# Large measuring machine for workshop halls

**Who needs it and why**
- Makers of turbine housings, press tools and aircraft sections measure parts of several metres. Today they send them out or use hand-held instruments.
- We sell to such firms directly. Our fitters put each machine up in the customer's existing hall and look after it there.

**Product**
- A floor-mounted, computer-controlled gantry coordinate measuring machine with a touch probe.
- 15 machines a year.

**Targets**
- Measuring volume 4000 x 3000 x 2000 mm (length, width, height).
- 500 mm/s on each axis.
- Length error at most 10 µm plus 10 µm per metre, verified to ISO 10360-2.
- Lowest measured point no more than 200 mm above the floor.
- Parts come in from the front through an opening at least 3.8 m wide.

**Site**
- At most 6.0 m wide, 6.5 m long and 6.3 m high, moving parts included. The height also holds during erection.
- At most 7 t in all; heaviest single lift 2.5 t.
- Measures at 18 to 22 °C. The hall drifts between 10 and 30 °C over the year, and this must not strain the machine.
- Hall air: 6 bar, at most 300 Nl/min.

**Must fit**
- The customer's concrete foundation.
- A two-axis indexing probe head: 0.65 kg, 62 mm square, shank 25 mm across and 45 mm long. Probe and extension add up to 0.3 kg.
- A separate control cabinet; all leads end at one place on the machine.

**Safety and service**
- EN 60204-1. If power or air fails, every axis stops within 150 mm and nothing drops.
- A failed drive is changed on site without a crane.

**Our shop and suppliers**
- Machining, grinding, gear cutting, sheet metal, welding, plastics forming and moulding, printing, foundries, forges, extruders, heat treatment, coating, electronics assembly.

# The design

X is the 4 m axis, Y the 3 m one, Z upright. Sizes are in mm.

## What the brief asks of the structure

Each stroke gets 5 to its limit switch, then 45, 40 and 15 of braking on X, Y and Z. The stops therefore stand 4100, 3090 and 2040 apart. I estimate 425 kg for the bridge, 107 for the carriage and 32 for the ram. At 500 mm/s those 564 kg hold 70 J.

## Reaching over a 3 m part

**1. Raised guide beams on four pillars.** A level arm loses: even a 120 square aluminium tube with 6 walls, reaching 3 m, sags 1.8 under its own weight. A gantry on moving legs loses too. Two legs of 400 square tube add about 600 kg, which doubles the moving mass, and its rails lie on the floor.

**2. Width follows from Y.** 3090 of travel and an 800 wide carriage cover need 3890. With 105 spare at each end, the saddles stand 4100 apart and the beams 4400. The feet leave 4388 open at the front.

**3. Welded steel guide beams, 400 x 500, of 20 plate.** Solid granite of that section weighs 0.4 x 0.5 x 5.25 x 2.8 = 2.9 t, over the lifting limit. The steel beam with its rail, seats and rack is about 1.95 t. Under 3.2 kN at mid-span it bends 8 µm.

**4. Rear ends on leaf springs.** Over 20 K a beam grows 12e-6 x 3120 x 20 = 0.75 between its supports. The front is bolted rigidly. The rear stands on two 1.5 thick leaves with 60 free, bent to 3Etδ/L² = 195 MPa.

## Straight tracks on beams that are not straight

**5. Air bearings.** Rolling guides add friction that reverses with direction and twists the bridge before each touch. Pads on 10 mm balls align themselves, and their films average out small errors.

**6. Ground strips in poured epoxy.** Grinding a whole 5 m weldment needs a very large grinder. Instead, 3 thick strips are held on a granite master while a nominal 3 of epoxy fills the gap to the beam, which is straightened only to 2. Strips are stainless on steel and aluminium on aluminium, so they grow nearly alike.

**7. One beam guides, the other only carries.** Two opposed pairs of side pads, 780 apart and preloaded with 790 N, grip the right rail. The left saddle has lift pads only. The aluminium bridge outgrows the frame by about 1.1 over 20 K, and the left track has 5 to spare on each side of its pads.

## A light bridge

**8. A triangular cross beam of three equal extrusions.** The whole section needs a 670 circle, beyond common presses; one corner fits in 320. A corner weighs 67 kg, so the beam's profiles come to about 200. A 300 x 300 x 8 steel tube is about as stiff but weighs 300. The sloping edges also let the carriage hook on like a dovetail. As the carriage crosses, the beam sags about 0.11; this repeats and is mapped out.

**9. The carriage** is a cast aluminium plate with pads on the beam's face and both slopes. Sprung lower pads press with 460 N each. The upper slope pads work hardest: estimated 1650 N at rest and 2400 at the drive's peak, or 0.26 MPa over 120 x 76.

## Moving it, and stopping it

**10. Racks on X and Y.** A 32 ball screw 4.2 m long whips near 440 rpm, which at a 32 lead is only 230 mm/s. A module 1.5 rack has no such limit. Each rack drive swings on a pivot on the rack's pitch line, so the driving force cannot lever the pinion out of mesh.

**11. A motor at each end of the bridge.** With one, accelerating at 1 m/s² loads the side pads with 564 x 1 x 2.2 / 0.78 = 1.6 kN, twice their preload.

**12. One drive design, used four times:** a 200 W servo (0.64 N m, 1.9 peak), two toothed-belt stages of 10:1 in all, 90% efficient.

| Axis | Rated | Peak | Top speed at 3000 rpm |
|---|---|---|---|
| X, two motors | 590 N | 1753 N | 612 mm/s |
| Y | 295 N | 876 N | 612 mm/s |
| Z | 361 N | 490 N, limited for the belt | 500 mm/s |

X stops in 70 J / 1753 N = 40, or about 43 with the energy of the drives' turning parts. Its 45 leaves little for errors in mass, the switch's delay and a carriage at one end; if that sum comes out longer, the X stops must move outward. If it overruns, two hydraulic dampers rated 80 J each take about half.

**13. Rack and beam of different metals.** The steel Y rack, screwed down throughout, would bow the aluminium beam almost 0.02 per kelvin. It is fixed at its middle and slides on shoulder screws elsewhere.

## A ram that neither drops nor needs headroom

**14. Ram 120 square, 2785 long.** Its 2040 of travel and 622 between its two sets of pads already take 2662. An air cylinder inside balances it: (40² − 16²)π/4 x 0.3 MPa = 317 N against 314 N of weight. A counterweight would add another 32 kg to carriage and bridge.

**15. A rod lock** closes by spring when its air goes and holds 1000 N, three times the weight.

**16. The ram goes in upright, from the front.** From above it would need 5465 + 2785 = 8250 of height. The tower's front panel unscrews, and two yokes close the pads round the ram afterwards.

## Bought parts, cables and hoses

- Motors, belts, bearings, dampers, tape scales with 0.1 µm readers, air units, rod lock, cable chains and probe head are bought.
- Leads end at one box on the right rear pillar. The air service unit hangs in the open behind the pillar, clear of all terminals.
- Cables and hoses pass through three chains. The left motor's lead and the left pads' hose run through the hollow cross beam.

## Making, at 15 a year

- **Beams and pillars:** sawn and flame-cut steel, welded; beams stress-relieved before tracks are laid.
- **Saddles and tower:** laser- and plasma-cut aluminium, welded.
- **Cross beam:** one extrusion die for all three corners.
- **Carriage body:** sand-cast, with draft and 3 to machine on each face.
- **Air pads:** turned or milled, hard anodised, then lapped to 1 µm.
- **Racks:** sawn bar, teeth milled.
- **Covers:** folded sheet; end caps and carriage shield vacuum-formed, so they need draft.

## Assembly and service

1. Grout shoes; level pillars; lift on the finished guide beams.
2. Weld the cross beam, lay its tracks, set the saddles square, then ream and dowel them. Fit drives and lower the bridge in.
3. Hang the carriage, stand the tower on it, bring in the ram, and fit yokes, tower front, air tank, roof and belt.
4. Fit probe, services and covers; map errors by laser.

For service, an X drive comes down through a hatch in its saddle while the bridge stays put. The Z drive leaves through the tower's back.

## Check against the brief

- **Volume:** met, 4000 x 3000 x 2000.
- **Speed:** met by motor speed; Z has no reserve.
- **Length error:** not shown yet; an error budget against 10 µm plus 10 µm per metre is to be worked out, then tested to ISO 10360-2.
- **Lowest point:** met, 145 of at most 200.
- **Front opening:** met, 4388 for 3800.
- **Size:** met, about 5350 wide, 5745 long with the bridge at both ends of travel, 5620 high, within 6000 x 6500 x 6300. In erection the tower's roof goes highest, to about 5830.
- **Mass and lift:** met by estimate, 5.8 t of 7 and 1.95 t of 2.5.
- **10 to 30 °C:** growth is taken up at leaves, left track and Y rack; accuracy after a swing to be tested.
- **Air:** not shown: by estimate at most 295 Nl/min of 300, and the estimate may err by more than the 5 to spare. If the jets measure over 225, they must be made smaller. 68 free jets pass about 220 Nl/min, and the cylinder takes about 125 at full upward speed. Drawn straight from the carriage's manifold, that would be 345, which exceeds 300, and the films throttle the jets too little: a jet passes its full flow until about 2.7 bar stands behind it, and most pads stay below that. The balance regulator therefore draws from a 2 l air tank on the carriage, filled through a throttle that is set to pass 75 at most: 220 + 75 = 295. As the ram rises at most half the time, it needs 125 / 2 = 63 on average. A full rise of 4 s takes 8.3 Nl; about half comes through the throttle, and the tank gives the other 4.2, for which it falls by 2.1 bar, to about 3.3 if the ram never rests. The cylinder needs 3. Should losses in the hoses take the tank lower, the Z motor carries the rest, 11 N for each 0.1 bar. The tank adds 0.9 kg, under 1% of the carriage; with the air shut off it empties through the throttle and the jets. To be tested with the ram running up and down at full speed.
- **Stopping without power:** X needs about 110 by its brakes plus their closing time, Y about 60; to be tested against 150. The rod lock holds Z and stops the ram in 4 J / (1000 - 314 N) = 6, plus its closing time and the drive's turning parts, still to be worked out. If the air fails, a pressure switch starts the category 1 stop, in which X takes longest, about 43.
- **Probe head and payload:** met; the nose's 25 bore is 85 deep for the 45 shank, and the head's 0.45 N m holds 0.3 kg 150 out.
- **Foundation and cabinet:** cabinet met, with one service box. The shoes are grouted, but the anchors' length in the concrete isn't in the model yet; the customer must first give the slab's thickness and strength.
- **Drive change without a crane:** met in layout, at about 5 kg a drive; to be tried on the first machine.
- **EN 60204-1:** planned as a category 1 stop; to be verified.

Weak spots still open: at full reach the ram swings at only about 20 Hz, so it must settle before touching. Its ordinary 25 µm anodising is softer than the pads' hard coat. The upper slope pads have the thinnest air film, about 8 µm at the drive's peak. Settling time and wear are to be measured; if pads touch, the Y drive's peak must be lowered.

design.py (build123d, millimetres) builds the pieces and their assembly, and ends with product, the parts list, where each made piece names the folder of its shop programs. Its other words: bodies: what moves as one, the first standing still; joins: how the copies of a body hold; joints: a tree, each at 0 in the pose drawn; stops: copies that meet at the end of a range; couples: gears, screws, belts and cables; followers: pushed along until they touch; springs: their two ends; cables: drawn only; order: each copy with the way it comes from, and how far; show: about six seconds of the product at work; stands: false if it is held, hung or bolted down; mounted: what a wall, door or bench holds; yearly: how many are made in a year; spec: the ratings, loads, sizes and flows of such a product; drives: what moves each axis; tools: tool points with their payload; tolerances: datums, sizes and fits that matter, by piece. Part 1 of 6:

FILE: design.py
"""Gantry coordinate measuring machine, strokes 4000 x 3000 x 2000, on air bearings.

The machine's X axis runs along y, its Y axis along x. Heights of the frame count from the floor.
Places on the bridge and the carriage count from the middle of the cross beam's front tracks.
"""
import math

from build123d import *


UP, DOWN, RIGHT, LEFT, BACK, FRONT = (0, 0, 1), (0, 0, -1), (1, 0, 0), (-1, 0, 0), (0, 1, 0), (0, -1, 0)
BASE = (Align.CENTER, Align.CENTER, Align.MIN)
BOTH = (-1, 1)

# Threads (ISO 261), clearance holes (ISO 273) and the drills' point
PITCH = {2: 0.4, 3: 0.5, 4: 0.7, 5: 0.8, 6: 1, 8: 1.25, 10: 1.5, 12: 1.75, 24: 3}
CORE = {3: 2.5, 4: 3.3, 5: 4.2, 6: 5, 8: 6.8, 10: 8.5, 12: 10.2, 24: 21}
CLEAR = {3: 3.4, 4: 4.5, 5: 5.5, 6: 6.6, 8: 9, 10: 11, 12: 13.5, 24: 26}
DRILL_POINT, SUNK_HEAD = 118, 2.24  # an ISO 10642 head is 2.24 d across

# A limit switch trips just beyond each end of a measuring stroke; the drive then stops from full speed within the braking distance
STROKE, SWITCH_LEAD, BRAKING = {"X": 4000, "Y": 3000, "Z": 2000}, 5, {"X": 45, "Y": 40, "Z": 15}
TRAVEL = {axis: STROKE[axis] + 2 * (SWITCH_LEAD + BRAKING[axis]) for axis in STROKE}
CARRIAGE_X, X_REARMOST, Z_LOWEST = -222, 2700, -900
X_RANGE, Z_RANGE = (X_REARMOST - TRAVEL["X"], X_REARMOST), (Z_LOWEST, Z_LOWEST + TRAVEL["Z"])
Y_RANGE = (-TRAVEL["Y"] / 2 - CARRIAGE_X, TRAVEL["Y"] / 2 - CARRIAGE_X)

# Pillars
PILLAR_X, PILLAR_Y = 2400, 1560
PILLAR, PILLAR_R = 400, 20
PILLAR_WALL = 12  # EN 10210 hollow section
FLANGE_L, FLANGE_T, FLANGE_WINDOW = 580, 40, 300
ANCHORS = [(166 * i, 250 * j) for i in BOTH for j in BOTH]
ANCHOR_L, SEAT_STUD_L, SHOE_D, SHOE_T, JACK_NUT = 110, 120, 80, 18, 12
NUT_CAP_D, NUT_CAP_H = 68, 68
FOOT_TOP = SHOE_T + JACK_NUT + FLANGE_T
BEAM_Z, FRONT_SEAT_T = 2345, 30
FRONT_PILLAR_TOP = BEAM_Z - FRONT_SEAT_T - JACK_NUT - FLANGE_T
REAR_PILLAR_TOP, PILLAR_LID_T = 2165, 20

# Flexing rear supports
REAR_SEAT = (390, 500, 40)
LEAF_W, LEAF_H, LEAF_T = 360, 120, 1.5
SPRING_BAR, CLAMP_BAR_T, CLAMP_BAR_H = 40, 15, 30
LEAF_SCREWS = (-130, 0, 130)
# Their stepped covers
COVER_T = 2
SKIRT_STEP, SKIRT_H, SKIRT_SLIT = 64, 170, 10
SKIRT_SCREWS = [(-165, -27), (165, -27)]

# Guide beams: boxes of four plates
BEAM_W, BEAM_H, BEAM_EDGE_R = 400, 500, 4
BEAM_WALL, DIAPHRAGM_T, DIAPHRAGM_HOLE, DIAPHRAGMS_Y = 20, 10, 220, (-2000, -1400, 0, 1400, 2400)
BEAM_TOP, BEAM_IN, BEAM_OUT = BEAM_Z + BEAM_H, PILLAR_X - BEAM_W / 2, PILLAR_X + BEAM_W / 2
BEAM_FRONT, BEAM_REAR = {1: -2650, -1: -2130}, 2600
PLUGS_Y, PLUG_D, PLUG_SCREW, LIFTING_HOLE = {1: (-1670, 2130), -1: (-1170, 1565)}, 140, 58, 50
CAP_H, CAP_EDGE, CAP_CROWN, CAP_R, CAP_WALL, DRAFT = 512, 50, 88, 18, 3, 3
CAP_SCREW_Y, CAP_SCREW_Z, CAP_BRACKET_T = 100, 22, 4
TRACK_T, LIFT_TRACK_W, SIDE_TRACK_W, CROSS_TRACK_W = 3, 150, 45, 70
BED_T, SCALE_BED_T, SLOPE_TRACK_W = 3, 2, 80
TRACK_RISE = BED_T + TRACK_T
RAIL_H, RAIL_FRONT = 50, -2550
LIFT_X = {1: 2475, -1: 2320}
LIFT_Z = {1: BEAM_TOP + RAIL_H + TRACK_RISE, -1: BEAM_TOP + TRACK_RISE}
SIDE_TRACK_Z = BEAM_TOP + RAIL_H - SIDE_TRACK_W / 2

# Cross beam: three extrusions that make a triangle, with a groove at each seam
FACE_Y, BRIDGE_Z = -500, 2831
CROSS_HALF, CROSS_LAND, GROOVE_W, GROOVE_D = 296, 8, 80, 40
CROSS_WALL, CROSS_WEB = 7, 5
CROSS_INRADIUS = CROSS_HALF * math.tan(math.radians(30))
CROSS_Y, GROOVE_Y = TRACK_RISE + CROSS_INRADIUS, TRACK_RISE + GROOVE_D
WALL_X, END_PLATE_T = 2050, 20
CROSS_L = 2 * (WALL_X - END_PLATE_T)
TRACK_Z, SLOPE_TRACK_Z = [CROSS_HALF - CROSS_LAND - width / 2 for width in (CROSS_TRACK_W, SLOPE_TRACK_W)]
END_SCREWS = [(y, z * s) for y, z in ((35, 200), (150, 165), (270, 25)) for s in BOTH]
END_DOWELS, END_DOWEL_D, CROSS_DUCT_D = [(35, -20), (240, -110)], 16, 100

# Racks and pinions
MODULE, PRESSURE_ANGLE, PINION_TEETH, BACKLASH = 1.5, 20, 26, 0.1
RACK_PITCH, PINION_R = math.pi * MODULE, MODULE * PINION_TEETH / 2
RACK_W, RACK_H, RACK_SCREW_Z = 20, 30, 17
X_RACK_TEETH, X_RACK_SCREWS = 884, [200 * k for k in range(-10, 11)]
Y_RACK_TEETH, Y_RACK_ANCHORS = 834, (-65, 65)
Y_RACK_GUIDES, RACK_SLOT = [s * (195 + 130 * k) for s in BOTH for k in range(14)], (11, 8.2)
X_PINION, X_DRIVE_LEAN = (370, -66), 40
Y_PINION = (190, TRACK_Z - CROSS_TRACK_W / 2 - RACK_H + MODULE - PINION_R)
X_RACK_Y, X_RACK_Z = FACE_Y + X_PINION[0] + 135.5 * RACK_PITCH, BRIDGE_Z + X_PINION[1] + PINION_R
Y_RACK_X, Y_RACK_Z = CARRIAGE_X + Y_PINION[0] + 8.5 * RACK_PITCH, Y_PINION[1] + PINION_R

# Air pads on balls and M16 x 1.5 studs
FILM = 0.01
PADS = {"Lift pad": (140, 30), "Side pad": (40, 30), "Slope pad": (76, 25), "Carriage pad": (65, 20), "Ram side pad": (65, 15), "Ram pad": (45, 15)}
OBLONG_PADS = {"Side pad": (140, 35), "Slope pad": (120, 28)}  # length, and pitch of the four jets
# Across each kind's grooves. They are no deeper than the film and hold under 6% of its air, so that the pads don't hammer
AIR_GROOVES = {"Lift pad": 70, "Side pad": 20, "Slope pad": 48, "Carriage pad": 42, "Ram side pad": 42, "Ram pad": 28}
JET_D, JET_L, ORIFICE_D, AIR_GROOVE_W, AIR_GROOVE_D, TEE_REACH = 2, 2, 0.25, 1, 0.01, 9
PORT_Z, GALLERY_Z, LIFT_PORT_L, PAD_THREADS = 5.5, 8, 52, {5: 7, 8: 10}
BALL_D, BALL_RISE, STUD_RISE = 10, 1.5, 3
STUD_D, STUD_PITCH, STUD_L, STUD_SOCKET = 16, 1.5, 42, 8
PAD_GAP, HOST_T = 8, 25
PLUNGER_L, DISC_T, DISC_STACK_H = 8, 0.5, 11.2
# DIN 2093 A10 discs: packs in series, and discs in a pack. The stacks press with 225, 460 and 790 N, more than the drives' peaks lift off
DISC_STACKS = {"Disc springs": (18, 1), "Double disc springs": (10, 2), "Triple disc springs": (7, 3)}
KEEPER_X, KEEPER_D, KEEPER_L, KEEPER_HOLE, KEEPER_SINK = 18, 4, 25, 5.5, (9, 9)

# Saddles
WALL_T, OUTER_WALL_T, BELLY_T, SADDLE_ROOM, RIB_T = 12, 10, 5, 100, 10
DECK_IN = WALL_X + WALL_T + SADDLE_ROOM + OUTER_WALL_T
WEDGE_ROOT, WEDGE_ANGLE, SADDLE_TOP, SADDLE_LID_Z = -30, 6.5, 287, 248
SADDLE_BELLY = [(-60, -306), (680, -306), (770, -156), (770, 60), (575, SADDLE_LID_Z)]
SADDLE_NOSE = {1: [(-810, 256), (-875, 27)], -1: [(-360, 256), (-360, 40)]}
SADDLE_SHOULDER, SADDLE_FOOT = (535, SADDLE_TOP), (30, 60, SADDLE_BELLY[0][1])
WEDGE_SCREW_S, WEDGE_SCREWS_Z = 626, (-21, 125, 238)
SADDLE_WEBS, SADDLE_WEB_Z = (-20, 420), 60
HATCH_Y, HATCH_L, HATCH_LAND, HATCH_SCREW = 445, 390, 40, (30, 10)
DECK_OUT, DECK_Y = {1: 2648, -1: 2442}, {1: (-726, 438), -1: (-358, 553)}
DECK_Z = {s: LIFT_Z[s] - BRIDGE_Z + PADS["Lift pad"][1] + PAD_GAP for s in BOTH}
LIFT_PADS_Y, SIDE_PADS_Y = {1: (-570, 310), -1: (-150, 310)}, (-520, 260)
DECK_RIBS = {1: (-620, -200, 250), -1: (-200, 240)}
HANGER_W, HANGER_H, HANGER_SCREW = 80, 85, 26
HANGER_X = LIFT_TRACK_W / 2 + TRACK_RISE + PADS["Side pad"][1] + PAD_GAP + HOST_T / 2
HOOD = {1: [(DECK_IN, 262), (2505, 262), (2520, 202), (DECK_OUT[1] + COVER_T, 202)],
        -1: [(DECK_IN, 235), (DECK_OUT[-1] + COVER_T, 235)]}
HOOD_SCREWS_Y = {1: (-660, -300, 50, 390), -1: (-300, 100, 500)}
CABLE_PORT, CABLE_PORT_D, GROMMET, CABLE_SLIT = (320, 205), 60, (-20, 165), 32
HOSE_HOLE_D, HOSE_HOLE_Y = 20, 405
HOSE_HOLES_X = {1: (2396, 2562), -1: (2241,)}

# Drives: a servo, two HTD 5M belt stages and an output shaft between two plates
BELT_PITCH, BELT_W, BELT_T = 5, 15, 1.14  # a belt bears 490 N; the motor's peak pulls the output belt with 400
MOTOR_TEETH, LAY_TEETH, WHEEL_TEETH = 20, 18, 60
TOOTH_GAP, TOOTH_DEPTH, GAP_MOUTH, GAP_MOUTH_RISE = 3, 2.2, 4, 0.7
PULLEY_FACE, PULLEY_HUB, PULLEY_NOSE, PULLEY_FLANGE = 16, 9, 2, 1.5
LAY_U, MOTOR_U = 109.6, 217.1
ROLLER, ROLLER_D, ROLLER_W, ROLLER_RISE, ROLLER_SLOT = (67, -41), 32, 13, 3.5, 10  # from a large pulley's axis; the slot takes up belts of 424.5 to 426.3
PIN_D, PIN_L, LOOSE_FLANGE_D, LOOSE_FLANGE_T, SPACER_DOWEL_D = 4, 24, 35, 1.2, 6
PLATE_T, PLATE_HALF, DRIVE_T, DRIVE_GAP = 11, 38, 78, 8
SPACERS_U, SPACER_W, SPACER_SCREW = (-62, 260), 20, 25
SHAFT_D, SHAFT_END_D, COLLAR_D, FLAT_DEPTH, HUB_D = 15.01, 14, 19, 0.8, 32
OUTPUT_ENDS = {"X output shaft": 126, "Output shaft": 141}  # each pinion's end runs 4 from its beam
SEAT_D, BEARING_W, WHEEL_BORE = 31.98, 9, 15.03  # bearing 6002, of C3 clearance as it is pressed into its seat and onto its shaft
PINION_FACE = 18
MOTOR_FLANGE, MOTOR_FLANGE_T, MOTOR_PILOT, MOTOR_PCD, MOTOR_L, BRAKE_L = 60, 6, 50, 70, 85, 35  # 60 mm servo flange
MOTOR_SCREWS = [(MOTOR_PCD / math.sqrt(8) * i, MOTOR_PCD / math.sqrt(8) * j) for i in BOTH for j in BOTH]
MOTOR_PLUG, MOTOR_PORT, MOTOR_PORT_D = (48, -39), (600, -40), 30
# Each pivot lies on its rack's pitch line, so that the driving force doesn't lever the pinion out of mesh
PIVOTS, PIVOT_EAR = {"X": (35, 55), "Y": (-PINION_R, 62)}, 22
PIVOT_D, PIVOT_FOOT, PIVOT_L = 24, 50, DRIVE_GAP + DRIVE_T + 0.3
MESH_SPRING = {"wire": 1.8, "outer": 14, "active_coils": 7, "free_length": 38, "fitted_length": 25}
SPRING_POST, SPRING_POST_H, SPRING_POCKET, TAIL_PLAY = 25, 59, 4, 2
POST = (SPACERS_U[1], PLATE_HALF + MESH_SPRING["fitted_length"] - 2 * SPRING_POCKET + SPRING_POST / 2)
FOOT_SCREW = 13

# Scales, readers, limit switches, buffers and dampers
SCALE_W, SCALE_T = 10, 0.5
SCALE_L = {"X": TRAVEL["X"] + 30, "Y": TRAVEL["Y"] + 30, "Z": TRAVEL["Z"] + 120}
X_SCALE_X, READER_ANGLE_T, READER_ARM_RISE, READER_ARM_SCREW = BEAM_IN + 20, 3, 108, 18
SENSOR_ROOM, SENSOR_SCREW, SWITCH_LANE = 28, 24, 22
READER_ROOM, READER_SHIM = 21.5, 1.5  # from a tape's bed to its reader's foot, which leaves a gap of 0.8
X_READER_Y, X_READER_Z, X_STRIKER_Y, X_STOP_Z = -90, BEAM_TOP + BED_T + SCALE_BED_T + READER_ROOM - BRIDGE_Z, -130, 2790
STRIKER_L, Y_STRIKER_FOOT, Y_STRIKER_SCREWS = {"X": 90, "Y": 60}, (160, 12), [(70 * s, -12) for s in BOTH]
BUFFER_D, BUFFER_H, BUFFER_RISE = 20, 15, 38
STOP_L, STOP_W, STOP_H, DOG_T = 55, 56, 44, 8
STOP_SCREWS = [(STOP_L / 2, 17 * s) for s in BOTH]
STOP_GAP = {axis: length / 2 + BUFFER_H for axis, length in STRIKER_L.items()}
# An axis that overruns at full speed brings each X damper 38 J and a Y damper 20 J, which stop it within the drives' own forces
DAMPER_D, DAMPER_PITCH, DAMPER_L, DAMPER_STROKE, DAMPER_RISE, DAMPER_WALL = 20, 1.5, 100, 40, 20, 16
DAMPER_SCREWS = [(STOP_L / 2 + 14 * i, 20 * j) for i in BOTH for j in BOTH]
SLAVE_STRIKER, SLAVE_STRIKER_AT, SLAVE_STRIKER_SCREW, DAMPER_POST_T, Y_DAMPER_V = (25, 90, 35), (-2429, 20), 26, 25, -151

# Carriage casting, hooks, cheeks and yokes
BODY_BACK = -PADS["Carriage pad"][1] - PAD_GAP
BODY_FRONT = BODY_BACK - HOST_T
BODY_BOTTOM, TOWER_FOOT = -343, 354
BODY_OUTLINE = [(264, BODY_BOTTOM), (264, -255), (394, 225), (394, TOWER_FOOT - 2)]
BODY_WEB, CAST_DRAFT, CAST_STOCK = 10, 3, 3
FACE_PADS_X, HOOKS_X, SLOPE_PADS = {1: 298, -1: 168}, {1: 333, -1: 238}, {1: "Slope pad", -1: "Carriage pad"}
HOOK_W, HOOK_HEIGHTS = 60, {1: (290, 323, TOWER_FOOT), -1: (265, 318, -BODY_BOTTOM)}  # root, throat and back, from the beam's middle
HOOK_SCREWS = {1: [(18 * s, z) for s in BOTH for z in (302, 339)], -1: [(12 * s, z) for s in BOTH for z in (280, 328)]}
HOOK_COVER_SCREWS, HOOK_TOP_SCREWS_Y, WRAP_SPACER_L = [(12, 332), (42, 333)], (-14, 16), 35
# The lower studs stand under the cross beam, where a key reaches them; the side pads run ahead of the Z scale
YOKES_Z, YOKE_H, YOKE_SCREW, RAM_PAD_X, RAM_SIDE_PAD_Y = {1: 310, -1: -312}, 40, 10, 35, -11
CHEEK_HOLE_D, CHEEK_HOLES_Z, CHEEK_SCREWS_Z, CHEEK_TOP_SCREWS_Y = 100, (-205, -65, 75, 215), (-320, -135, 5, 145, 315), (-204, -120, -70)
CHEEK_BOTTOM, Z_READER_Z = -336, -135
BODY_HOSE_HOLES = [(-200, 294), (-132, -294), (-150, -30)]

# Carriage covers
SHIELD_HALF, SHIELD_FOOT_HALF, SHIELD_FOOT_TOP, SHIELD_WAIST = 400, 270, -260, 220
SHIELD_BOTTOM, SHIELD_SHOULDER, SHIELD_TOP = -349, 365, 460
SHIELD_RIM, SHIELD_DEPTH, SHIELD_WALL, WRAP_BACK, WRAP_THROAT = -140, 192, 2.7, 100, CROSS_HALF + 18
SHIELD_BLOCKS = [(SHIELD_HALF, 290), (SHIELD_FOOT_HALF, -310)]
SHIELD_SCREW_Y = 15

# Ram and probe head
RAM, RAM_WALL, RAM_L, RAM_BEVEL, RAM_CORNER = 120, 6, 2785, 1.5, 16
RAM_Y = BODY_FRONT - PAD_GAP - PADS["Ram pad"][1] - RAM / 2
YOKE_IN = RAM / 2 + PADS["Ram pad"][1] + PAD_GAP
CHEEK_X = YOKE_IN + HOST_T / 2
RAM_SCREWS = [(51 * i, 51 * j) for i in BOTH for j in BOTH]
Z_SCALE_Y, Z_SCALE_START, SCALE_ANCHOR_L, SCALE_GRIP, SCALE_ANCHOR_SCREWS = 38, 155, 40, 10, (-13, 3)
SCALE_ANCHOR_AT = (-RAM / 2, Z_SCALE_Y - 4, Z_SCALE_START + SCALE_GRIP - SCALE_ANCHOR_L / 2 - RAM_L)
NOSE_FLANGE, NOSE_H, NOSE_W, NOSE_R, NOSE_TAPER = 10, 85, 110, 30, 6
SHANK_D, SHANK_L, SHANK_SCREWS = 25, 45, (15, 33)
HEAD_W, HEAD_H, TILT_DROP, WRIST_D, PROBE_MOUNT, PROBE_L, STYLUS_L = 62, 66, 90, 60, 33, 62, 40

# Tower
TOWER_HALF, TOWER_FRONT, TOWER_REAR, TOWER_TOP, TOWER_T, TOWER_R = 160, -250, 15, 2789, 1.5, 4
FLARE_TOP, FLARE_REAR, TOWER_SEAM, LID_R, LID_LIP = 940, 112, -18, 40, 55
# Its frame, belt and counterbalance
TOWER_FOOT_T, WING_X, TAIL_Y = 20, 350, 160
TOWER_FLOOR, TOWER_L, CROWN_T = TOWER_FOOT + TOWER_FOOT_T, 2250, 10
TOWER_ROOF = TOWER_FLOOR + TOWER_L + CROWN_T
TOWER_POST, TOWER_POSTS_Y, LATTICE_T = (20, 40, 4), (-217, TOWER_SEAM), 3
TOWER_POST_X = TOWER_HALF - TOWER_T - TOWER_POST[0] / 2
TOWER_SCREWS_Z, TOWER_SCREW_Y = (520, 890, 990, 1780, 2570), 10
TOWER_FOOT_SCREWS = [(x * s, y) for s in BOTH for x, ys in ((CHEEK_X, CHEEK_TOP_SCREWS_Y), (HOOKS_X[1], HOOK_TOP_SCREWS_Y)) for y in ys]
FRONT_RUNGS = range(15, TOWER_L, 370)
CROWN_SCREWS = [(145 * s, y) for s in BOTH for y in (-170, -65)]
TOWER_SLOT, ROOF_HOLE = (-122, -99), (-110, -44)
RAM_TOP, RAM_HEAD_T, RAM_HEAD_LEFT = TOWER_FLOOR + BUFFER_H - Z_RANGE[0], 20, -82
Z_BASE, Z_BASE_SCREWS = (124, 70, 10), [(52 * i, 22 * j) for i in BOTH for j in BOTH]
Z_DRIVE, Z_DRIVE_SCREWS = (-31, -21, TOWER_FLOOR + Z_BASE[2] - SPACERS_U[0] + SPACER_W / 2), [((DRIVE_T - PLATE_T) / 2 * i, FOOT_SCREW * j) for i in BOTH for j in BOTH]
Z_PULLEY_FACE, Z_PULLEY_HUB_D = 17, 24
Z_BELT_X = Z_DRIVE[0] + OUTPUT_ENDS["Output shaft"] - PINION_FACE + Z_PULLEY_FACE / 2
IDLER_DROP, IDLER_W, IDLER_HUB_D, IDLER_SPACER, IDLER_WASHER, IDLER_POST_T, IDLER_SCREW = 35, 23, 26, 3, 1.6, 15, 12
IDLER_POST_X = Z_BELT_X - IDLER_W / 2 - IDLER_SPACER - IDLER_WASHER - IDLER_POST_T / 2
CLAMP_POST, CLAMP_POST_SCREW, BELT_CLAMP, CLAMP_GROOVES = (40, 15, 115), 10, (40, 8, 3), [BELT_PITCH * k for k in range(-3, 4)]
CLAMP_SCREWS = [(14 * s, z) for s in BOTH for z in (81, 105)]
Z_BUFFER, Z_SWITCH_X = (112, -165), 118
Z_SWITCHES_Z = (RAM_TOP + Z_RANGE[0] + BRAKING["Z"], RAM_TOP + Z_RANGE[1] + RAM_HEAD_T - BRAKING["Z"])
ROD_D, ROD_WALL, ROD_CHROME, ROD_L, ROD_TOP = STUD_D, 4, 0.05, 2388, TOWER_ROOF + 84
ROD_THREAD, ROD_SCREW, ROD_TAP, ROD_PORT, ROD_PORT_D = 115, 10, 18, 24, 5
LINER_D, LINER_BORE, LINER_L, GLAND_T, STEADY_T = 45, 40, 2130, 14, 8
PISTON_L, PISTON_SEAT, LOCK_W, LINER_LEAD = 28, 8, 40, (0.5, 2)
ROD_SEAL, PISTON_SEAL, SEAL_LIP, ROD_BUSH = (ROD_D, 22, 4), (32, LINER_BORE, 4), 0.3, (ROD_D + 0.06, 18, 15)  # inside, outside, length
GLAND_SCREWS = [(26 * s, 0) for s in BOTH]
LOCK_SCREWS, RAM_CABLE_HOLE = [(0, 32 * s) for s in BOTH], (-36, -24)
HANGER_SPRING = {"wire": 3, "outer": 24, "active_coils": 4, "free_length": 40, "fitted_length": 25}  # carries the ram's 320 N

# Cable chains, trays, boards and air
CHAIN_D, X_CHAIN_R, Y_CHAIN_R, CHAIN_SCREW, Z_CHAIN_D, Z_CHAIN_SCREW = 60, 180, 125, 18, 30, 8
CHAIN_RISE, Z_CHAIN_RISE = CHAIN_D / 2 + 8, Z_CHAIN_D / 2 + 8
X_CHAIN_X, X_TRAY_Z, X_TRAY_L, X_TRAY_W, X_TRAYS_Y = 2700, 2370, 1920, 145, (-1290, 630)
X_TRAY_SCREWS, X_TRAY_SCREW_Z, X_CHAIN_FIXED, CHAIN_ANGLE_T = (-840, -280, 280, 840), 72, -560, 4
Y_CHAIN_Y, Y_TRAY_Z, Y_TRAY_L, Y_TRAY_W = 320, 185, 2030, 90
Y_TRAY_FEET, Y_TRAY_SCREW, Y_CHAIN_FIXED = (-700, 700), 28, -940
CHAIN_ARM_X, CHAIN_ARM, ARM_PROP_Y = -128, 20, 65
Z_CHAIN_X, Z_CHAIN_Y, Z_CHAIN_FIXED, Z_CHAIN_HALF, CHAIN_BLOCK_T = -110, (-180, -90), 1405, 19, 15
CHAIN_ARM_Z = Y_TRAY_Z + COVER_T + 2 * (Y_CHAIN_R + CHAIN_RISE)
BOARD, BOARD_R, BOARD_T, BOARD_RISE = (90, 130), 3, 1.6, 10
BOARD_SCREWS = [(37.5 * i, 57.5 * j) for i in BOTH for j in BOTH]
BOARD_PLUGS = {"trunk": (0, -42), "reader 1": (-20, -18), "reader 2": (20, -18), "thermometer": (-20, 52), "valve": (20, 52),
               **{f"switch {k + 1}": (20 * k - 30, 36) for k in range(4)}}
DECK_BOARD, BODY_BOARD = (2300, 20), (-205, 83.5)
MANIFOLD, OUTLET_PITCH, MANIFOLD_SCREW, BRIDGE_OUTLETS, CARRIAGE_OUTLETS = (30, 20), 11, (25, 9), 3, 8
DECK_MANIFOLD, BODY_MANIFOLD = (2480, 60), (-215, -90)
BODY_REGULATOR, BODY_VALVE, AIR_UNIT_SCREW = (-168, 250), (-240, 250), 26
# The balance regulator's tank: its axis and its ports' faces count from the body, the heights of its ports and screws from its middle
BODY_TANK, TANK_D, TANK_L, TANK_RISE, TANK_FACE, TANK_PORTS = (187, -225), 120, 200, 77, 147, (75, 45)
TANK_SCREWS = [(-52, 111), (98, 111), (0, -110)]
BOX_Y, BOX_Z, BOX_W, BOX_H, BOX_D = 1640, 1175, 196, 450, 108
BOX_SCREWS = [(75 * i, 170 * j) for i in BOTH for j in BOTH]
BOX_LID_SCREWS = [(70 * i, (BOX_H / 2 - 15) * j) for i in BOTH for j in BOTH]
MOTOR_SOCKETS, SIGNAL_SOCKET, STOP_BUTTON_Z = [(x, y) for y in (-66, -14) for x in (28, 80)], (54, 52), 150
SERVICE_AT, SERVICE_HALF, SERVICE_PORT, SERVICE_SCREWS = (2450, 1440), 80, (26, 21), [(-40, 65), (40, 65)]
PORT_D, PORT_PITCH, PORT_L, BRANCH_L, BRANCH_PITCH = 13.16, 1.337, 9, 30, 14  # G1/4
DUCT_L, DUCT_W, DUCT_D, DUCT_Y, DUCT_PORT_D = 730, 80, 60, 1670, 30
DUCT_SCREWS = [(54 * s, z) for s in BOTH for z in (60, 670)]
CABLE_CLAMP, CABLE_CLAMP_RISE, CABLE_CLAMP_SCREW, BOX_CLAMP_Z, DECK_CLAMP_X = (30, 71, 61), 32, 26, 185, 2622  # DIN 3015-1, group 5
BOX_EARTH, DECK_EARTH, TOWER_EARTH, LUG_L = (30, -150), (2500, -60), (-50, 65), 18
BOX_CLAMP_SCREWS = [(DUCT_Y - BOX_Y + s * CABLE_CLAMP_SCREW, BOX_CLAMP_Z) for s in BOTH]
THERMOMETER_Y, THERMOMETER_Z, CROSS_THERMOMETER, RAM_THERMOMETER = 1500, 2680, (1850, 165), (34, 22)


def at(origin, z=UP, x=None):
    """The place at origin whose z and x axes point the given ways."""
    return Location(Plane(origin, x_dir=x, z_dir=z))


def spot(place, point=(0, 0, 0)):
    return tuple((place * Pos(*point)).position)


def heading(place, way=UP):
    return tuple(round(v, 9) for v in Vector(spot(place, way)) - place.position)


def level(points, z):
    return [(x, y, z) for x, y in points]


def tan(degrees):
    return math.tan(math.radians(degrees))


def symmetric(points):
    """The right half of an outline, closed by its mirror image."""
    return [*points, *[(-p[0], *p[1:]) for p in reversed(points)]]


def octagon(half, corner, other_half=None):
    high = other_half or half
    return symmetric([(half - corner, -high), (half, corner - high), (half, high - corner), (half - corner, high)])


def outline(points, plane=Plane.XY):
    """A sketch through corners (u, v) or rounded corners (u, v, radius)."""
    if sum(a[0] * b[1] - a[1] * b[0] for a, b in zip(points, [*points[1:], points[0]])) < 0:
        points = points[::-1]
    with BuildSketch(plane) as sketch:
        Polygon(*[p[:2] for p in points], align=None)
        for u, v, radius in [p for p in points if len(p) == 3]:
            fillet(sketch.vertices().sort_by_distance((u, v, 0))[0], radius)
    return sketch.sketch


def beside(points, distance):
    """The open polyline that runs at that distance to the left of the given one."""
    corners = [Vector(*p[:2]) for p in points]
    normals = [Vector(UP).cross(b - a).normalized() for a, b in zip(corners, corners[1:])]
    mitres = [(m + n) / (1 + m.dot(n)) for m, n in zip([normals[0], *normals], [*normals, normals[-1]])]
    return [tuple(c + m * distance)[:2] for c, m in zip(corners, mitres)]


def bend_radii(points, thickness, radius):
    """For each bend of a sheet that lies left of the polyline: the radii of its near and its far face."""
    turns = [(b[0] - a[0]) * (c[1] - b[1]) - (b[1] - a[1]) * (c[0] - b[0]) for a, b, c in zip(points, points[1:], points[2:])]
    return [(radius + thickness, radius) if turn > 0 else (radius, radius + thickness) for turn in turns]


def sheet_face(points, thickness, radius, far):
    line = beside(points, thickness * far)
    return [line[0], *[(*p, r[far]) for p, r in zip(line[1:], bend_radii(points, thickness, radius))], line[-1]]


def folded(points, thickness, radius, plane=Plane.XY):
    """The section of a folded sheet that lies left of the polyline."""
    return outline(sheet_face(points, thickness, radius, 0) + sheet_face(points, thickness, radius, 1)[::-1], plane)


def lathe_section(points):
    """Half the section of a round piece, as (diameter, z)."""
    return outline([(p[0] / 2, *p[1:]) for p in points], Plane.XZ)


def drill(points, way, d, depth, pointed=False):
    """Holes in the part being built, from the points along the way."""
    with Locations(*[at(p, way) for p in points]):
        Cylinder(d / 2, depth, align=BASE, mode=Mode.SUBTRACT)
        if pointed:
            with Locations((0, 0, depth)):
                Cone(d / 2, 0, d / 2 / tan(DRILL_POINT / 2), align=BASE, mode=Mode.SUBTRACT)


def tap(points, way, d, depth):
    """Blind threads, drilled three pitches deeper."""
    drill(points, way, CORE[d], depth + 3 * PITCH[d], pointed=True)
    drill(points, way, d, depth)


def countersink(points, way, d):
    with Locations(*[at(p, way) for p in points]):
        Cone(d / 2, 0, d / 2, align=BASE, mode=Mode.SUBTRACT)


def sunk_holes(points, way, d, depth):
    """Clearance holes for ISO 10642 screws."""
    drill(points, way, CLEAR[d], depth)
    countersink(points, way, SUNK_HEAD * d)


def block(x, y, z, mode=Mode.ADD):
    """A box between two values on each axis."""
    with Locations((sum(x) / 2, sum(y) / 2, sum(z) / 2)):
        Box(abs(x[1] - x[0]), abs(y[1] - y[0]), abs(z[1] - z[0]), mode=mode)


def pitch_radius(teeth):
    return teeth * BELT_PITCH / math.tau


def tip_radius(teeth):
    return pitch_radius(teeth) - BELT_T / 2


def cross_face(turn):
    """A face of the cross beam on the bridge, z outward and x along it: 0 the front, 1 the upper slope, -1 the lower."""
    return Pos(0, CROSS_Y, 0) * Rot(-120 * turn, 0, 0) * at((0, -CROSS_INRADIUS, 0), FRONT, RIGHT)


def x_drive_place(side):
    return at((side * (WALL_X + WALL_T + DRIVE_GAP), *X_PINION), (side, 0, 0), (0, 1, -tan(X_DRIVE_LEAN)))


def x_stop_place(end):
    return at((BEAM_OUT, FACE_Y + X_STRIKER_Y + X_RANGE[end > 0] + end * STOP_GAP["X"], X_STOP_Z), RIGHT, (0, end, 0))


def slave_stop_place(end):
    return at((SLAVE_STRIKER_AT[0], FACE_Y + SLAVE_STRIKER_AT[1] + X_RANGE[end > 0] + end * STOP_GAP["X"], BEAM_TOP), UP, (0, end, 0))


def y_stop_place(end):
    return at((end * (TRAVEL["Y"] / 2 + STOP_GAP["Y"]), GROOVE_Y, 0), FRONT, (end, 0, 0))


def y_damper_place(end):
    """On the upper slope; the rubber buffer in the groove is met 1 before the damper is home."""
    return cross_face(1) * at((end * (TRAVEL["Y"] / 2 + STOP_GAP["Y"] + 1), Y_DAMPER_V, 0), UP, (end, 0, 0))


BRIDGE = Pos(0, FACE_Y, BRIDGE_Z)
CARRIAGE = BRIDGE * Pos(CARRIAGE_X, 0, 0)
RAM_PLACE = CARRIAGE * Pos(0, RAM_Y, RAM_TOP)
WRIST_PLACE = RAM_PLACE * Pos(0, 0, -RAM_L - NOSE_H - TILT_DROP)
BOX_PLACE = Pos(BEAM_OUT, BOX_Y, BOX_Z)
SERVICE_PLACE = at((SERVICE_AT[0], PILLAR_Y + PILLAR / 2, SERVICE_AT[1]), UP, BACK)
Z_BASE_PLACE = Pos(Z_DRIVE[0] + DRIVE_T / 2, Z_DRIVE[1], TOWER_FLOOR)
Y_DRIVE_PLACE = at((Y_PINION[0], BODY_FRONT - DRIVE_GAP - DRIVE_T, Y_PINION[1]), BACK, DOWN)
WEDGE_PLACE = Pos(WALL_X + WALL_T, WEDGE_ROOT, 0) * Rot(0, 0, WEDGE_ANGLE)
CLAMP_POST_AT = (Z_BELT_X, Z_DRIVE[1] - tip_radius(MOTOR_TEETH) - BELT_T - CLAMP_POST[1] / 2 - RAM_Y)


# ---------------------------------------------------------------- pillars and supports

def box_section(w, h, wall, radius, plane=Plane.XY):
    with BuildSketch(plane) as sketch:
        RectangleRounded(w, h, radius)
        if radius > wall:
            RectangleRounded(w - 2 * wall, h - 2 * wall, radius - wall, mode=Mode.SUBTRACT)
        else:
            Rectangle(w - 2 * wall, h - 2 * wall, mode=Mode.SUBTRACT)
    return sketch.sketch


def make_floor_shoe():
    # Grouted to the foundation; the anchor's length in the concrete is left off
    with BuildPart() as shoe:
        revolve(lathe_section([(24, 0), (SHOE_D, 0), (SHOE_D, SHOE_T - 6), (SHOE_D - 24, SHOE_T), (24, SHOE_T)]), Axis.Z)
    return shoe.part


def make_nut_cap():
    # Screws onto the stud's end, over the nut and its washer
    with BuildPart() as cap:
        revolve(lathe_section([(0, 0), (NUT_CAP_D, 0), (NUT_CAP_D, NUT_CAP_H, 32), (0, NUT_CAP_H)]), Axis.Z)
        tap([(0, 0, 0)], UP, 24, 46)
        drill([(0, 0, 0)], UP, 46, 27)
    return cap.part


def make_foot_flange():
    with BuildPart() as flange:
        with BuildSketch():
            RectangleRounded(PILLAR + 8, FLANGE_L, 8)
            Circle(FLANGE_WINDOW / 2, mode=Mode.SUBTRACT)
        extrude(amount=FLANGE_T)
        drill(level(ANCHORS, 0), UP, CLEAR[24], FLANGE_T)
    return flange.part


def make_head_flange():
    with BuildPart() as flange:
        add(make_foot_flange())
        for s in BOTH:  # for lifting eyes
            tap([(s * (PILLAR / 2 + 4), 0, FLANGE_T / 2)], (-s, 0, 0), 12, 22)
    return flange.part


def make_front_pillar():
    with BuildPart() as pillar:
        extrude(box_section(PILLAR, PILLAR, PILLAR_WALL, PILLAR_R), FRONT_PILLAR_TOP - FOOT_TOP)
    return pillar.part


def make_rear_pillar():
    with BuildPart() as pillar:
        extrude(box_section(PILLAR, PILLAR, PILLAR_WALL, PILLAR_R), REAR_PILLAR_TOP - PILLAR_LID_T - FOOT_TOP)
    return pillar.part


def make_service_pillar():
    # The right rear pillar, tapped for the service box, the duct and the air service unit
    with BuildPart() as pillar:
        add(make_rear_pillar())
        drill([(PILLAR / 2, BOX_Y - PILLAR_Y + y, BOX_Z - FOOT_TOP + z) for y, z in [*BOX_SCREWS, BOX_EARTH]], LEFT, 5, PILLAR_WALL)
        drill([spot(Pos(-PILLAR_X, -PILLAR_Y, -FOOT_TOP) * SERVICE_PLACE, (0, y, z)) for y, z in SERVICE_SCREWS], FRONT, 5, PILLAR_WALL)
        drill([(PILLAR / 2, BOX_Y - PILLAR_Y + y, BOX_Z - FOOT_TOP + z) for y, z in BOX_CLAMP_SCREWS], LEFT, 6, PILLAR_WALL)
        drill([(PILLAR / 2, DUCT_Y - PILLAR_Y + y, BOX_Z + BOX_H / 2 - FOOT_TOP + z) for y, z in DUCT_SCREWS], LEFT, 5, PILLAR_WALL)
    return pillar.part


def make_pillar_lid():
    with BuildPart() as lid:
        with BuildSketch():
            RectangleRounded(PILLAR, PILLAR, PILLAR_R)
        extrude(amount=PILLAR_LID_T)
    return lid.part


def make_front_seat():
    with BuildPart() as seat:
        with BuildSketch():
            RectangleRounded(BEAM_W - 16, FLANGE_L - 16, 8)
        extrude(amount=FRONT_SEAT_T)
        drill(level(ANCHORS, 0), UP, 24, FRONT_SEAT_T)
    return seat.part


def make_rear_seat():
    width, length, thickness = REAR_SEAT
    with BuildPart() as seat:
        with BuildSketch():
            RectangleRounded(width, length, 8)
        extrude(amount=-thickness)
        for s in BOTH:
            tap([(x, s * length / 2, z) for x, z in SKIRT_SCREWS], (0, -s, 0), 6, 14)
    return seat.part


def make_spring_bar():
    with BuildPart() as bar:
        Box(LEAF_W, SPRING_BAR, SPRING_BAR, align=BASE)
        drill([(x, -SPRING_BAR / 2, SPRING_BAR - CLAMP_BAR_H / 2) for x in LEAF_SCREWS], BACK, 12, SPRING_BAR)
    return bar.part


def make_support_leaf():
    # Thin along the guide beam, so that the beam can grow with the room's temperature
    with BuildPart() as leaf:
        with BuildSketch():
            RectangleRounded(LEAF_W, LEAF_H, 3)
        extrude(amount=LEAF_T)
        drill([(x, s * (LEAF_H - CLAMP_BAR_H) / 2, 0) for x in LEAF_SCREWS for s in BOTH], UP, CLEAR[12], LEAF_T)
    return leaf.part


def make_clamp_bar():
    with BuildPart() as bar:
        Box(LEAF_W, CLAMP_BAR_H, CLAMP_BAR_T, align=BASE)
        drill([(x, 0, 0) for x in LEAF_SCREWS], UP, CLEAR[12], CLAMP_BAR_T)
    return bar.part


def skirt_line():
    face = REAR_SEAT[1] / 2 + COVER_T
    return [(PILLAR / 2, -SKIRT_H), (PILLAR / 2, -SKIRT_STEP), (face, -SKIRT_STEP), (face, -4)]


def make_support_skirt():
    with BuildPart() as skirt:
        extrude(folded(skirt_line(), COVER_T, COVER_T, Plane.YZ), PILLAR / 2, both=True)
        drill([(x, REAR_SEAT[1] / 2, z) for x, z in SKIRT_SCREWS], BACK, CLEAR[6], COVER_T)
    return skirt.part


def make_skirt_cheek():
    edge = sheet_face(skirt_line(), COVER_T, COVER_T, 1)
    with BuildPart() as cheek:
        extrude(outline([*edge, (SKIRT_SLIT / 2, edge[-1][1]), (SKIRT_SLIT / 2, -SKIRT_H)], Plane.YZ), COVER_T / 2, both=True)
    return cheek.part


# ---------------------------------------------------------------- guide beams

def beam_place(side):
    """The middle of a guide beam's section."""
    return Pos(side * PILLAR_X, 0, BEAM_Z + BEAM_H / 2)


def beam_web(side, face, threads=()):
    """On the beam's right (1) or left (-1) face; its inner round edges are filled by the welds, which are dressed flush.
    threads: for each size, the places on the site of the screws that go into it."""
    inward = (-face, 0, 0)
    with BuildPart() as web:
        with BuildSketch(Plane.ZX.offset(BEAM_FRONT[side])), Locations((0, face * (BEAM_W - BEAM_WALL) / 2)):
            RectangleRounded(BEAM_H, BEAM_WALL, BEAM_EDGE_R)
        extrude(amount=BEAM_REAR - BEAM_FRONT[side])
        drill([(face * BEAM_W / 2, y, 0) for y in PLUGS_Y[side]], inward, LIFTING_HOLE, BEAM_WALL)
        drill([(face * BEAM_W / 2, y, k * PLUG_SCREW) for y in PLUGS_Y[side] for k in BOTH], inward, 5, BEAM_WALL)
        for d, points in threads:
            drill([spot(beam_place(side).inverse(), p) for p in points], inward, d, BEAM_WALL)
    return web.part


def inner_web(side):
    # The rack's screws are drilled last, at their depth below the finished track
    return beam_web(side, -side, [(6, [(side * BEAM_IN, X_RACK_Y + y, X_RACK_Z + RACK_SCREW_Z) for y in X_RACK_SCREWS])])


def make_master_inner_web():
    return inner_web(1)


def make_slave_inner_web():
    return inner_web(-1)


def make_slave_outer_web():
    return beam_web(-1, -1)


def make_master_outer_web():
    tray = [(BEAM_OUT, middle + y, X_TRAY_Z + X_TRAY_SCREW_Z) for middle in X_TRAYS_Y for y in X_TRAY_SCREWS]
    return beam_web(1, 1, [(6, [spot(x_stop_place(end), p) for end in BOTH for p in DAMPER_SCREWS]), (5, [*tray, (BEAM_OUT, THERMOMETER_Y, THERMOMETER_Z)])])


def beam_flange(side):
    with BuildPart() as flange:
        block((BEAM_WALL - BEAM_W / 2, BEAM_W / 2 - BEAM_WALL), (BEAM_FRONT[side], BEAM_REAR), (-BEAM_WALL, 0))
    return flange.part


def make_master_flange():
    return beam_flange(1)


def make_slave_bottom_flange():
    return beam_flange(-1)


def make_slave_top_flange():
    with BuildPart() as flange:
        add(beam_flange(-1))
        drill([spot(Pos(PILLAR_X, 0, -BEAM_TOP) * slave_stop_place(end), p) for end in BOTH for p in DAMPER_SCREWS], DOWN, 6, BEAM_WALL)
    return flange.part


def make_diaphragm():
    with BuildPart() as plate:  # its corners clear the welds
        extrude(outline(octagon(BEAM_W / 2 - BEAM_WALL, 20, BEAM_H / 2 - BEAM_WALL), Plane.XZ), DIAPHRAGM_T / 2, both=True)
        drill([(0, -DIAPHRAGM_T / 2, 0)], BACK, DIAPHRAGM_HOLE, DIAPHRAGM_T)
    return plate.part


def strip(length, width, thickness):
    with BuildPart() as bar:
        Box(length, width, thickness, align=BASE)
    return bar.part


def make_guide_rail():
    return strip(BEAM_REAR - RAIL_FRONT, LIFT_TRACK_W, RAIL_H)


# Each beam is stress-relieved and straightened to 2 mm. Its ground strips are sucked onto granite masters, straight to 0.01 a metre and aligned
# by laser, and set in poured epoxy beds that take up what is left. Each strip is of a metal that grows like its beam.
TRACKS = {
    "Master track": (BEAM_REAR - RAIL_FRONT, LIFT_TRACK_W, TRACK_T),
    "Side track": (BEAM_REAR - RAIL_FRONT, SIDE_TRACK_W, TRACK_T),
    "Slave track": (BEAM_REAR - BEAM_FRONT[-1], LIFT_TRACK_W, TRACK_T),
    "Cross track": (CROSS_L, CROSS_TRACK_W, TRACK_T),
    "Slope track": (CROSS_L, SLOPE_TRACK_W, TRACK_T),
    "Scale bed": (SCALE_L["X"], 2 * SCALE_W, SCALE_BED_T),
    "Y scale bed": (SCALE_L["Y"], 2 * SCALE_W, SCALE_BED_T),
}


def make_master_track():
    return strip(*TRACKS["Master track"])


def make_side_track():
    return strip(*TRACKS["Side track"])


def make_slave_track():
    return strip(*TRACKS["Slave track"])


def make_cross_track():
    # Two halves butt in one bed, flush on one master, as the anodising bath is shorter than the beam
    return strip(CROSS_L / 2, *TRACKS["Cross track"][1:])


def make_slope_track():
    return strip(CROSS_L / 2, *TRACKS["Slope track"][1:])  # likewise in halves


def make_scale_bed():
    # The X scales face upward, so that the readers' gap stays when the cross beam grows
    return strip(*TRACKS["Scale bed"])


def make_y_scale_bed():
    return strip(*TRACKS["Y scale bed"])  # bridges the seam in the groove


def make_epoxy(track):
    return strip(*TRACKS[track][:2], BED_T)


def rack(teeth, screws, slots=()):
    half, slope = teeth * RACK_PITCH / 2, tan(PRESSURE_ANGLE)
    gap = symmetric([(-RACK_PITCH / 4 - MODULE * slope, -MODULE), (-RACK_PITCH / 4 + 1.25 * MODULE * slope, 1.25 * MODULE)])
    flanks = [((k + 0.5) * RACK_PITCH - half + u, z) for k in range(teeth) for u, z in gap]
    corners = [(-half, RACK_H - MODULE), (-half, -MODULE), *flanks, (half, -MODULE), (half, RACK_H - MODULE)]
    with BuildPart() as bar:
        extrude(Face(Wire.make_polygon([(x, 0, z) for x, z in corners])), RACK_W, dir=FRONT, clean=False)
        with Locations(*[at((x, -RACK_W, RACK_SCREW_Z), FRONT) for x in screws]):
            CounterSinkHole(CLEAR[6] / 2, SUNK_HEAD * 6 / 2, RACK_W, counter_sink_angle=90)
        for x in slots:
            with BuildSketch(Plane.XZ), Locations((x, RACK_SCREW_Z)):
                SlotOverall(*RACK_SLOT)
        if slots:
            extrude(amount=RACK_W, mode=Mode.SUBTRACT, clean=False)
    return bar.part


def make_x_rack():
    return rack(X_RACK_TEETH, X_RACK_SCREWS)


def make_y_rack():
    # Fixed at its middle, it slides on shoulder screws elsewhere, so that steel and aluminium don't bow the beam as the room warms
    return rack(Y_RACK_TEETH, Y_RACK_ANCHORS, Y_RACK_GUIDES)


def make_hole_cover():
    with BuildPart() as cover:
        Cylinder(PLUG_D / 2, COVER_T, align=BASE)
        drill([(s * PLUG_SCREW, 0, 0) for s in BOTH], UP, CLEAR[5], COVER_T)
    return cover.part


def end_cap_form(inset, beyond=0):
    """The cap's outside, or the tool that lies so far inside it and runs on beyond its rim."""
    rise = CAP_CROWN - CAP_EDGE
    crown = (CAP_H ** 2 / 4 + rise ** 2) / (2 * rise)
    with BuildPart() as form:
        with BuildSketch(Plane.XY.offset(-beyond)):
            Rectangle(*[size - 2 * (inset - beyond * tan(DRAFT)) for size in (BEAM_W, CAP_H)])
        extrude(amount=CAP_CROWN + beyond + 5, taper=DRAFT)
        with Locations((0, 0, CAP_CROWN - crown)):
            Cylinder(crown - inset, 2 * BEAM_W, rotation=(0, 90, 0), mode=Mode.INTERSECT)
        fillet(form.edges().filter_by(lambda e: e.center().Z > 1), CAP_R - inset)
    return form.part


def cap_screw_places():
    """On the cap's drafted sides, z outward."""
    return [at((s * (BEAM_W / 2 - CAP_SCREW_Z * tan(DRAFT)), k * CAP_SCREW_Y, CAP_SCREW_Z), (s, 0, tan(DRAFT))) for s in BOTH for k in BOTH]


def make_end_cap():
    with BuildPart() as cap:
        add(end_cap_form(0))
        add(end_cap_form(CAP_WALL), mode=Mode.SUBTRACT)
        split(bisect_by=Plane.XY.offset(0.5))
        for place in cap_screw_places():
            drill([spot(place, UP)], heading(place, DOWN), CLEAR[4], 6)
    return cap.part

def make_cap_bracket():
    # Welded across the guide beam's end, it carries the cap
    half, height = BEAM_W / 2 - CAP_WALL, 34
    line = symmetric([(height * tan(DRAFT) - half, height), (-half, 0)])
    with BuildPart() as bracket:
        extrude(folded(line, CAP_BRACKET_T, CAP_BRACKET_T, Plane.XZ), BEAM_H / 2 - 30, both=True)
        for place in cap_screw_places():
            drill([spot(place)], heading(place, DOWN), 4, 8)
    return bracket.part


# ---------------------------------------------------------------- services on the hidden side

def make_x_tray():
    with BuildPart() as tray:
        extrude(folded([(0, 85), (0, 0), (X_TRAY_W, 0), (X_TRAY_W, 50)], COVER_T, COVER_T, Plane.XZ), X_TRAY_L / 2 - 0.5, both=True)
        drill([(0, y, X_TRAY_SCREW_Z) for y in X_TRAY_SCREWS], RIGHT, CLEAR[5], COVER_T)
        drill([(X_CHAIN_X - BEAM_OUT + s * CHAIN_SCREW, X_CHAIN_FIXED, 0) for s in BOTH], UP, CLEAR[4], COVER_T)
    return tray.part


def make_cable_duct():
    line = symmetric([(-DUCT_W / 2 - 24, 0), (-DUCT_W / 2 + COVER_T, 0), (-DUCT_W / 2 + COVER_T, DUCT_D - COVER_T)])
    with BuildPart() as duct:
        extrude(folded(line, COVER_T, COVER_T), DUCT_L)
        drill([(x, 0, z) for x, z in DUCT_SCREWS], BACK, CLEAR[5], COVER_T)
        drill([(0, DUCT_D / 2, SERVICE_AT[1] + SERVICE_PORT[1] - BOX_Z - BOX_H / 2)], LEFT, DUCT_PORT_D, DUCT_W / 2)  # for the air hoses
    return duct.part


def make_service_box():
    half = BOX_H / 2
    line = [(BOX_D, half - 24), (BOX_D, half), (0, half), (0, -half), (BOX_D, -half), (BOX_D, 24 - half)]
    with BuildPart() as box:
        extrude(folded(line, COVER_T, COVER_T, Plane.XZ), BOX_W / 2 - 5, both=True)
        drill([(0, y, z) for y, z in [*BOX_SCREWS, BOX_EARTH]], RIGHT, CLEAR[5], COVER_T)
        drill([(0, y, z) for y, z in BOX_CLAMP_SCREWS], RIGHT, CLEAR[6], COVER_T)
        drill([(BOX_D, y, z) for y, z in BOX_LID_SCREWS], LEFT, 5.4, COVER_T)  # for M4 self-clinching nuts
        drill(level(MOTOR_SOCKETS, -half), UP, 25.5, COVER_T)
        drill(level([SIGNAL_SOCKET], -half), UP, 32.5, COVER_T)
        block((14, DUCT_D - 4), (DUCT_Y - BOX_Y - 34, DUCT_Y - BOX_Y + 34), (half - COVER_T, half), Mode.SUBTRACT)
    return box.part


def make_service_lid():
    line = [(2, -BOX_W / 2), (BOX_D + COVER_T, -BOX_W / 2), (BOX_D + COVER_T, BOX_W / 2), (2, BOX_W / 2)]
    with BuildPart() as lid:
        extrude(folded(line, COVER_T, COVER_T), BOX_H / 2, both=True)
        drill([(BOX_D, y, z) for y, z in BOX_LID_SCREWS], RIGHT, CLEAR[4], COVER_T)
        drill([(BOX_D, 0, STOP_BUTTON_Z)], RIGHT, 22.5, COVER_T)  # IEC 60947-5-1 button hole
    return lid.part


# ---------------------------------------------------------------- cross beam

def extrusion_section():
    """The outline and the two cells of one corner of the cross beam, about the beam's axis, the corner toward +u."""
    def on_face(along, depth):
        return tuple(Vector(CROSS_INRADIUS - depth, -along).rotate(Axis.Z, 60))[:2]

    def mirrored(points):
        return [*points, *[(u, -v) for u, v in reversed(points)]]

    groove, floor, rib = GROOVE_W / 2, GROOVE_D + CROSS_WALL, CROSS_HALF - 106
    step = CROSS_WEB / math.cos(math.radians(30))
    rim = [(CROSS_HALF - CROSS_LAND, 0), (groove, 0), (groove, GROOVE_D), (0, GROOVE_D), (0, floor)]
    large = [(rib, CROSS_WALL), (groove + CROSS_WALL, CROSS_WALL), (groove + CROSS_WALL, floor), (step, floor)]
    small = [(CROSS_HALF - 20, CROSS_WALL), (rib + step, CROSS_WALL)]
    return [mirrored([on_face(*p) for p in points]) for points in (rim, large, small)]


def extrusion_place(turn):
    """0 the rear corner, 1 the upper, -1 the lower."""
    return Pos(0, CROSS_Y, 0) * Rot(120 * turn, 0, 0)


def extrusion(turn):
    rim, *cells = extrusion_section()
    home = extrusion_place(turn).inverse()
    stops = [p for end in BOTH for p in [spot(y_stop_place(end), q) for q in STOP_SCREWS] if p[2] * turn > 0]
    rack_screws = [(Y_RACK_X + x, TRACK_RISE, Y_RACK_Z + RACK_SCREW_Z) for x in [*Y_RACK_ANCHORS, *Y_RACK_GUIDES] if turn == 1]
    with BuildPart() as corner:
        extrude(outline(rim, Plane.YZ), CROSS_L / 2, both=True)
        for cell in cells:
            extrude(outline(cell, Plane.YZ), CROSS_L / 2, both=True, mode=Mode.SUBTRACT)
        if turn:
            drill([spot(home, p) for p in stops + rack_screws], heading(home, BACK), 6, CROSS_WALL)
        else:
            drill([spot(home * cross_face(1), CROSS_THERMOMETER)], heading(cross_face(1), DOWN), 5, CROSS_WALL)
        if turn == 1:
            drill([spot(home * y_damper_place(end), p) for end in BOTH for p in DAMPER_SCREWS], heading(home * cross_face(1), DOWN), 6, CROSS_WALL)
    return corner.part


def make_upper_extrusion():
    return extrusion(1)


def make_lower_extrusion():
    return extrusion(-1)


def make_rear_extrusion():
    return extrusion(0)


def make_end_plate():
    corners = [spot(cross_face(turn), (0, s * (CROSS_HALF - CROSS_LAND), 0))[1:] for turn in (-1, 0, 1) for s in BOTH]
    with BuildPart() as plate:
        extrude(outline(corners, Plane.YZ), END_PLATE_T / 2, both=True)
        for points, d in ((END_SCREWS, 12), (END_DOWELS, END_DOWEL_D), ([(CROSS_Y, 0)], CROSS_DUCT_D)):
            drill([(-END_PLATE_T / 2, y, z) for y, z in points], RIGHT, d, END_PLATE_T)
    return plate.part


def make_tray_foot():
    # Stands on the upper slope behind its groove
    near, far = [spot(cross_face(1), (0, v, 0))[1:] for v in (GROOVE_W / 2 + 8, GROOVE_W / 2 + 100)]
    corners = [near, far, (Y_CHAIN_Y + Y_TRAY_W / 2, Y_TRAY_Z), (Y_CHAIN_Y - Y_TRAY_W / 2, Y_TRAY_Z), (Y_CHAIN_Y - Y_TRAY_W / 2, Y_TRAY_Z - 22)]
    with BuildPart() as foot:
        extrude(outline([(y - Y_CHAIN_Y, z - Y_TRAY_Z) for y, z in corners], Plane.YZ), RIB_T / 2, both=True)
        tap([(0, s * Y_TRAY_SCREW, 0) for s in BOTH], DOWN, 4, 10)
    return foot.part


def make_y_tray():
    with BuildPart() as tray:
        extrude(folded(symmetric([(-Y_TRAY_W / 2, 45), (-Y_TRAY_W / 2, 0)]), COVER_T, COVER_T, Plane.YZ), Y_TRAY_L / 2 - 0.5, both=True)
        drill([(x, s * Y_TRAY_SCREW, 0) for x in Y_TRAY_FEET for s in BOTH], UP, CLEAR[4], COVER_T)
        drill([(Y_CHAIN_FIXED, s * CHAIN_SCREW, 0) for s in BOTH], UP, CLEAR[4], COVER_T)
    return tray.part


# ---------------------------------------------------------------- saddles

def saddle_outline(side):
    return [*SADDLE_BELLY, SADDLE_SHOULDER, (WEDGE_ROOT, SADDLE_TOP), *SADDLE_NOSE[side]]


def inner_wall(side, corners):
    """The motor comes out through its hole, and a notch beside it lets a key reach its belt's roller."""
    motor, pivot, post, roller = [spot(x_drive_place(1), p)[1:] for p in ((MOTOR_U, 0), PIVOTS["X"], POST, (LAY_U + ROLLER[0], side * ROLLER[1]))]
    bores = ((END_SCREWS, CLEAR[12]), (END_DOWELS, END_DOWEL_D), ([(CROSS_Y, 0), motor], CROSS_DUCT_D), ([pivot], 10), ([post], 8),
             ([roller], 2 * ROLLER_SLOT), ([CABLE_PORT], CABLE_PORT_D), ([MOTOR_PORT], MOTOR_PORT_D))
    with BuildPart() as wall:
        extrude(outline(corners, Plane.YZ), WALL_T / 2, both=True)
        for points, d in bores:
            drill([(-WALL_T / 2, y, z) for y, z in points], RIGHT, d, WALL_T)
    return wall.part


def make_master_inner_wall():
    return inner_wall(1, [(WEDGE_ROOT, SADDLE_BELLY[0][1]), *saddle_outline(1)[1:-2]])


def make_slave_inner_wall():
    return inner_wall(-1, saddle_outline(-1))


def make_wedge_plate():
    corners = [(WEDGE_ROOT, SADDLE_TOP), *SADDLE_NOSE[1], SADDLE_BELLY[0], (WEDGE_ROOT, SADDLE_BELLY[0][1])]
    with BuildPart() as plate:
        extrude(outline([((y - WEDGE_ROOT) / math.cos(math.radians(WEDGE_ANGLE)), z) for y, z in corners], Plane.YZ), -WALL_T)
        sunk_holes([(-WALL_T, -WEDGE_SCREW_S, z) for z in WEDGE_SCREWS_Z], RIGHT, 6, WALL_T)
    return plate.part


def wedge_post_section():
    middle = -WEDGE_SCREW_S * math.cos(math.radians(WEDGE_ANGLE))
    return [(-(middle - 12) * tan(WEDGE_ANGLE), middle - 12), (SADDLE_ROOM, middle - 12), (SADDLE_ROOM, middle + 12), (-(middle + 12) * tan(WEDGE_ANGLE), middle + 12)]
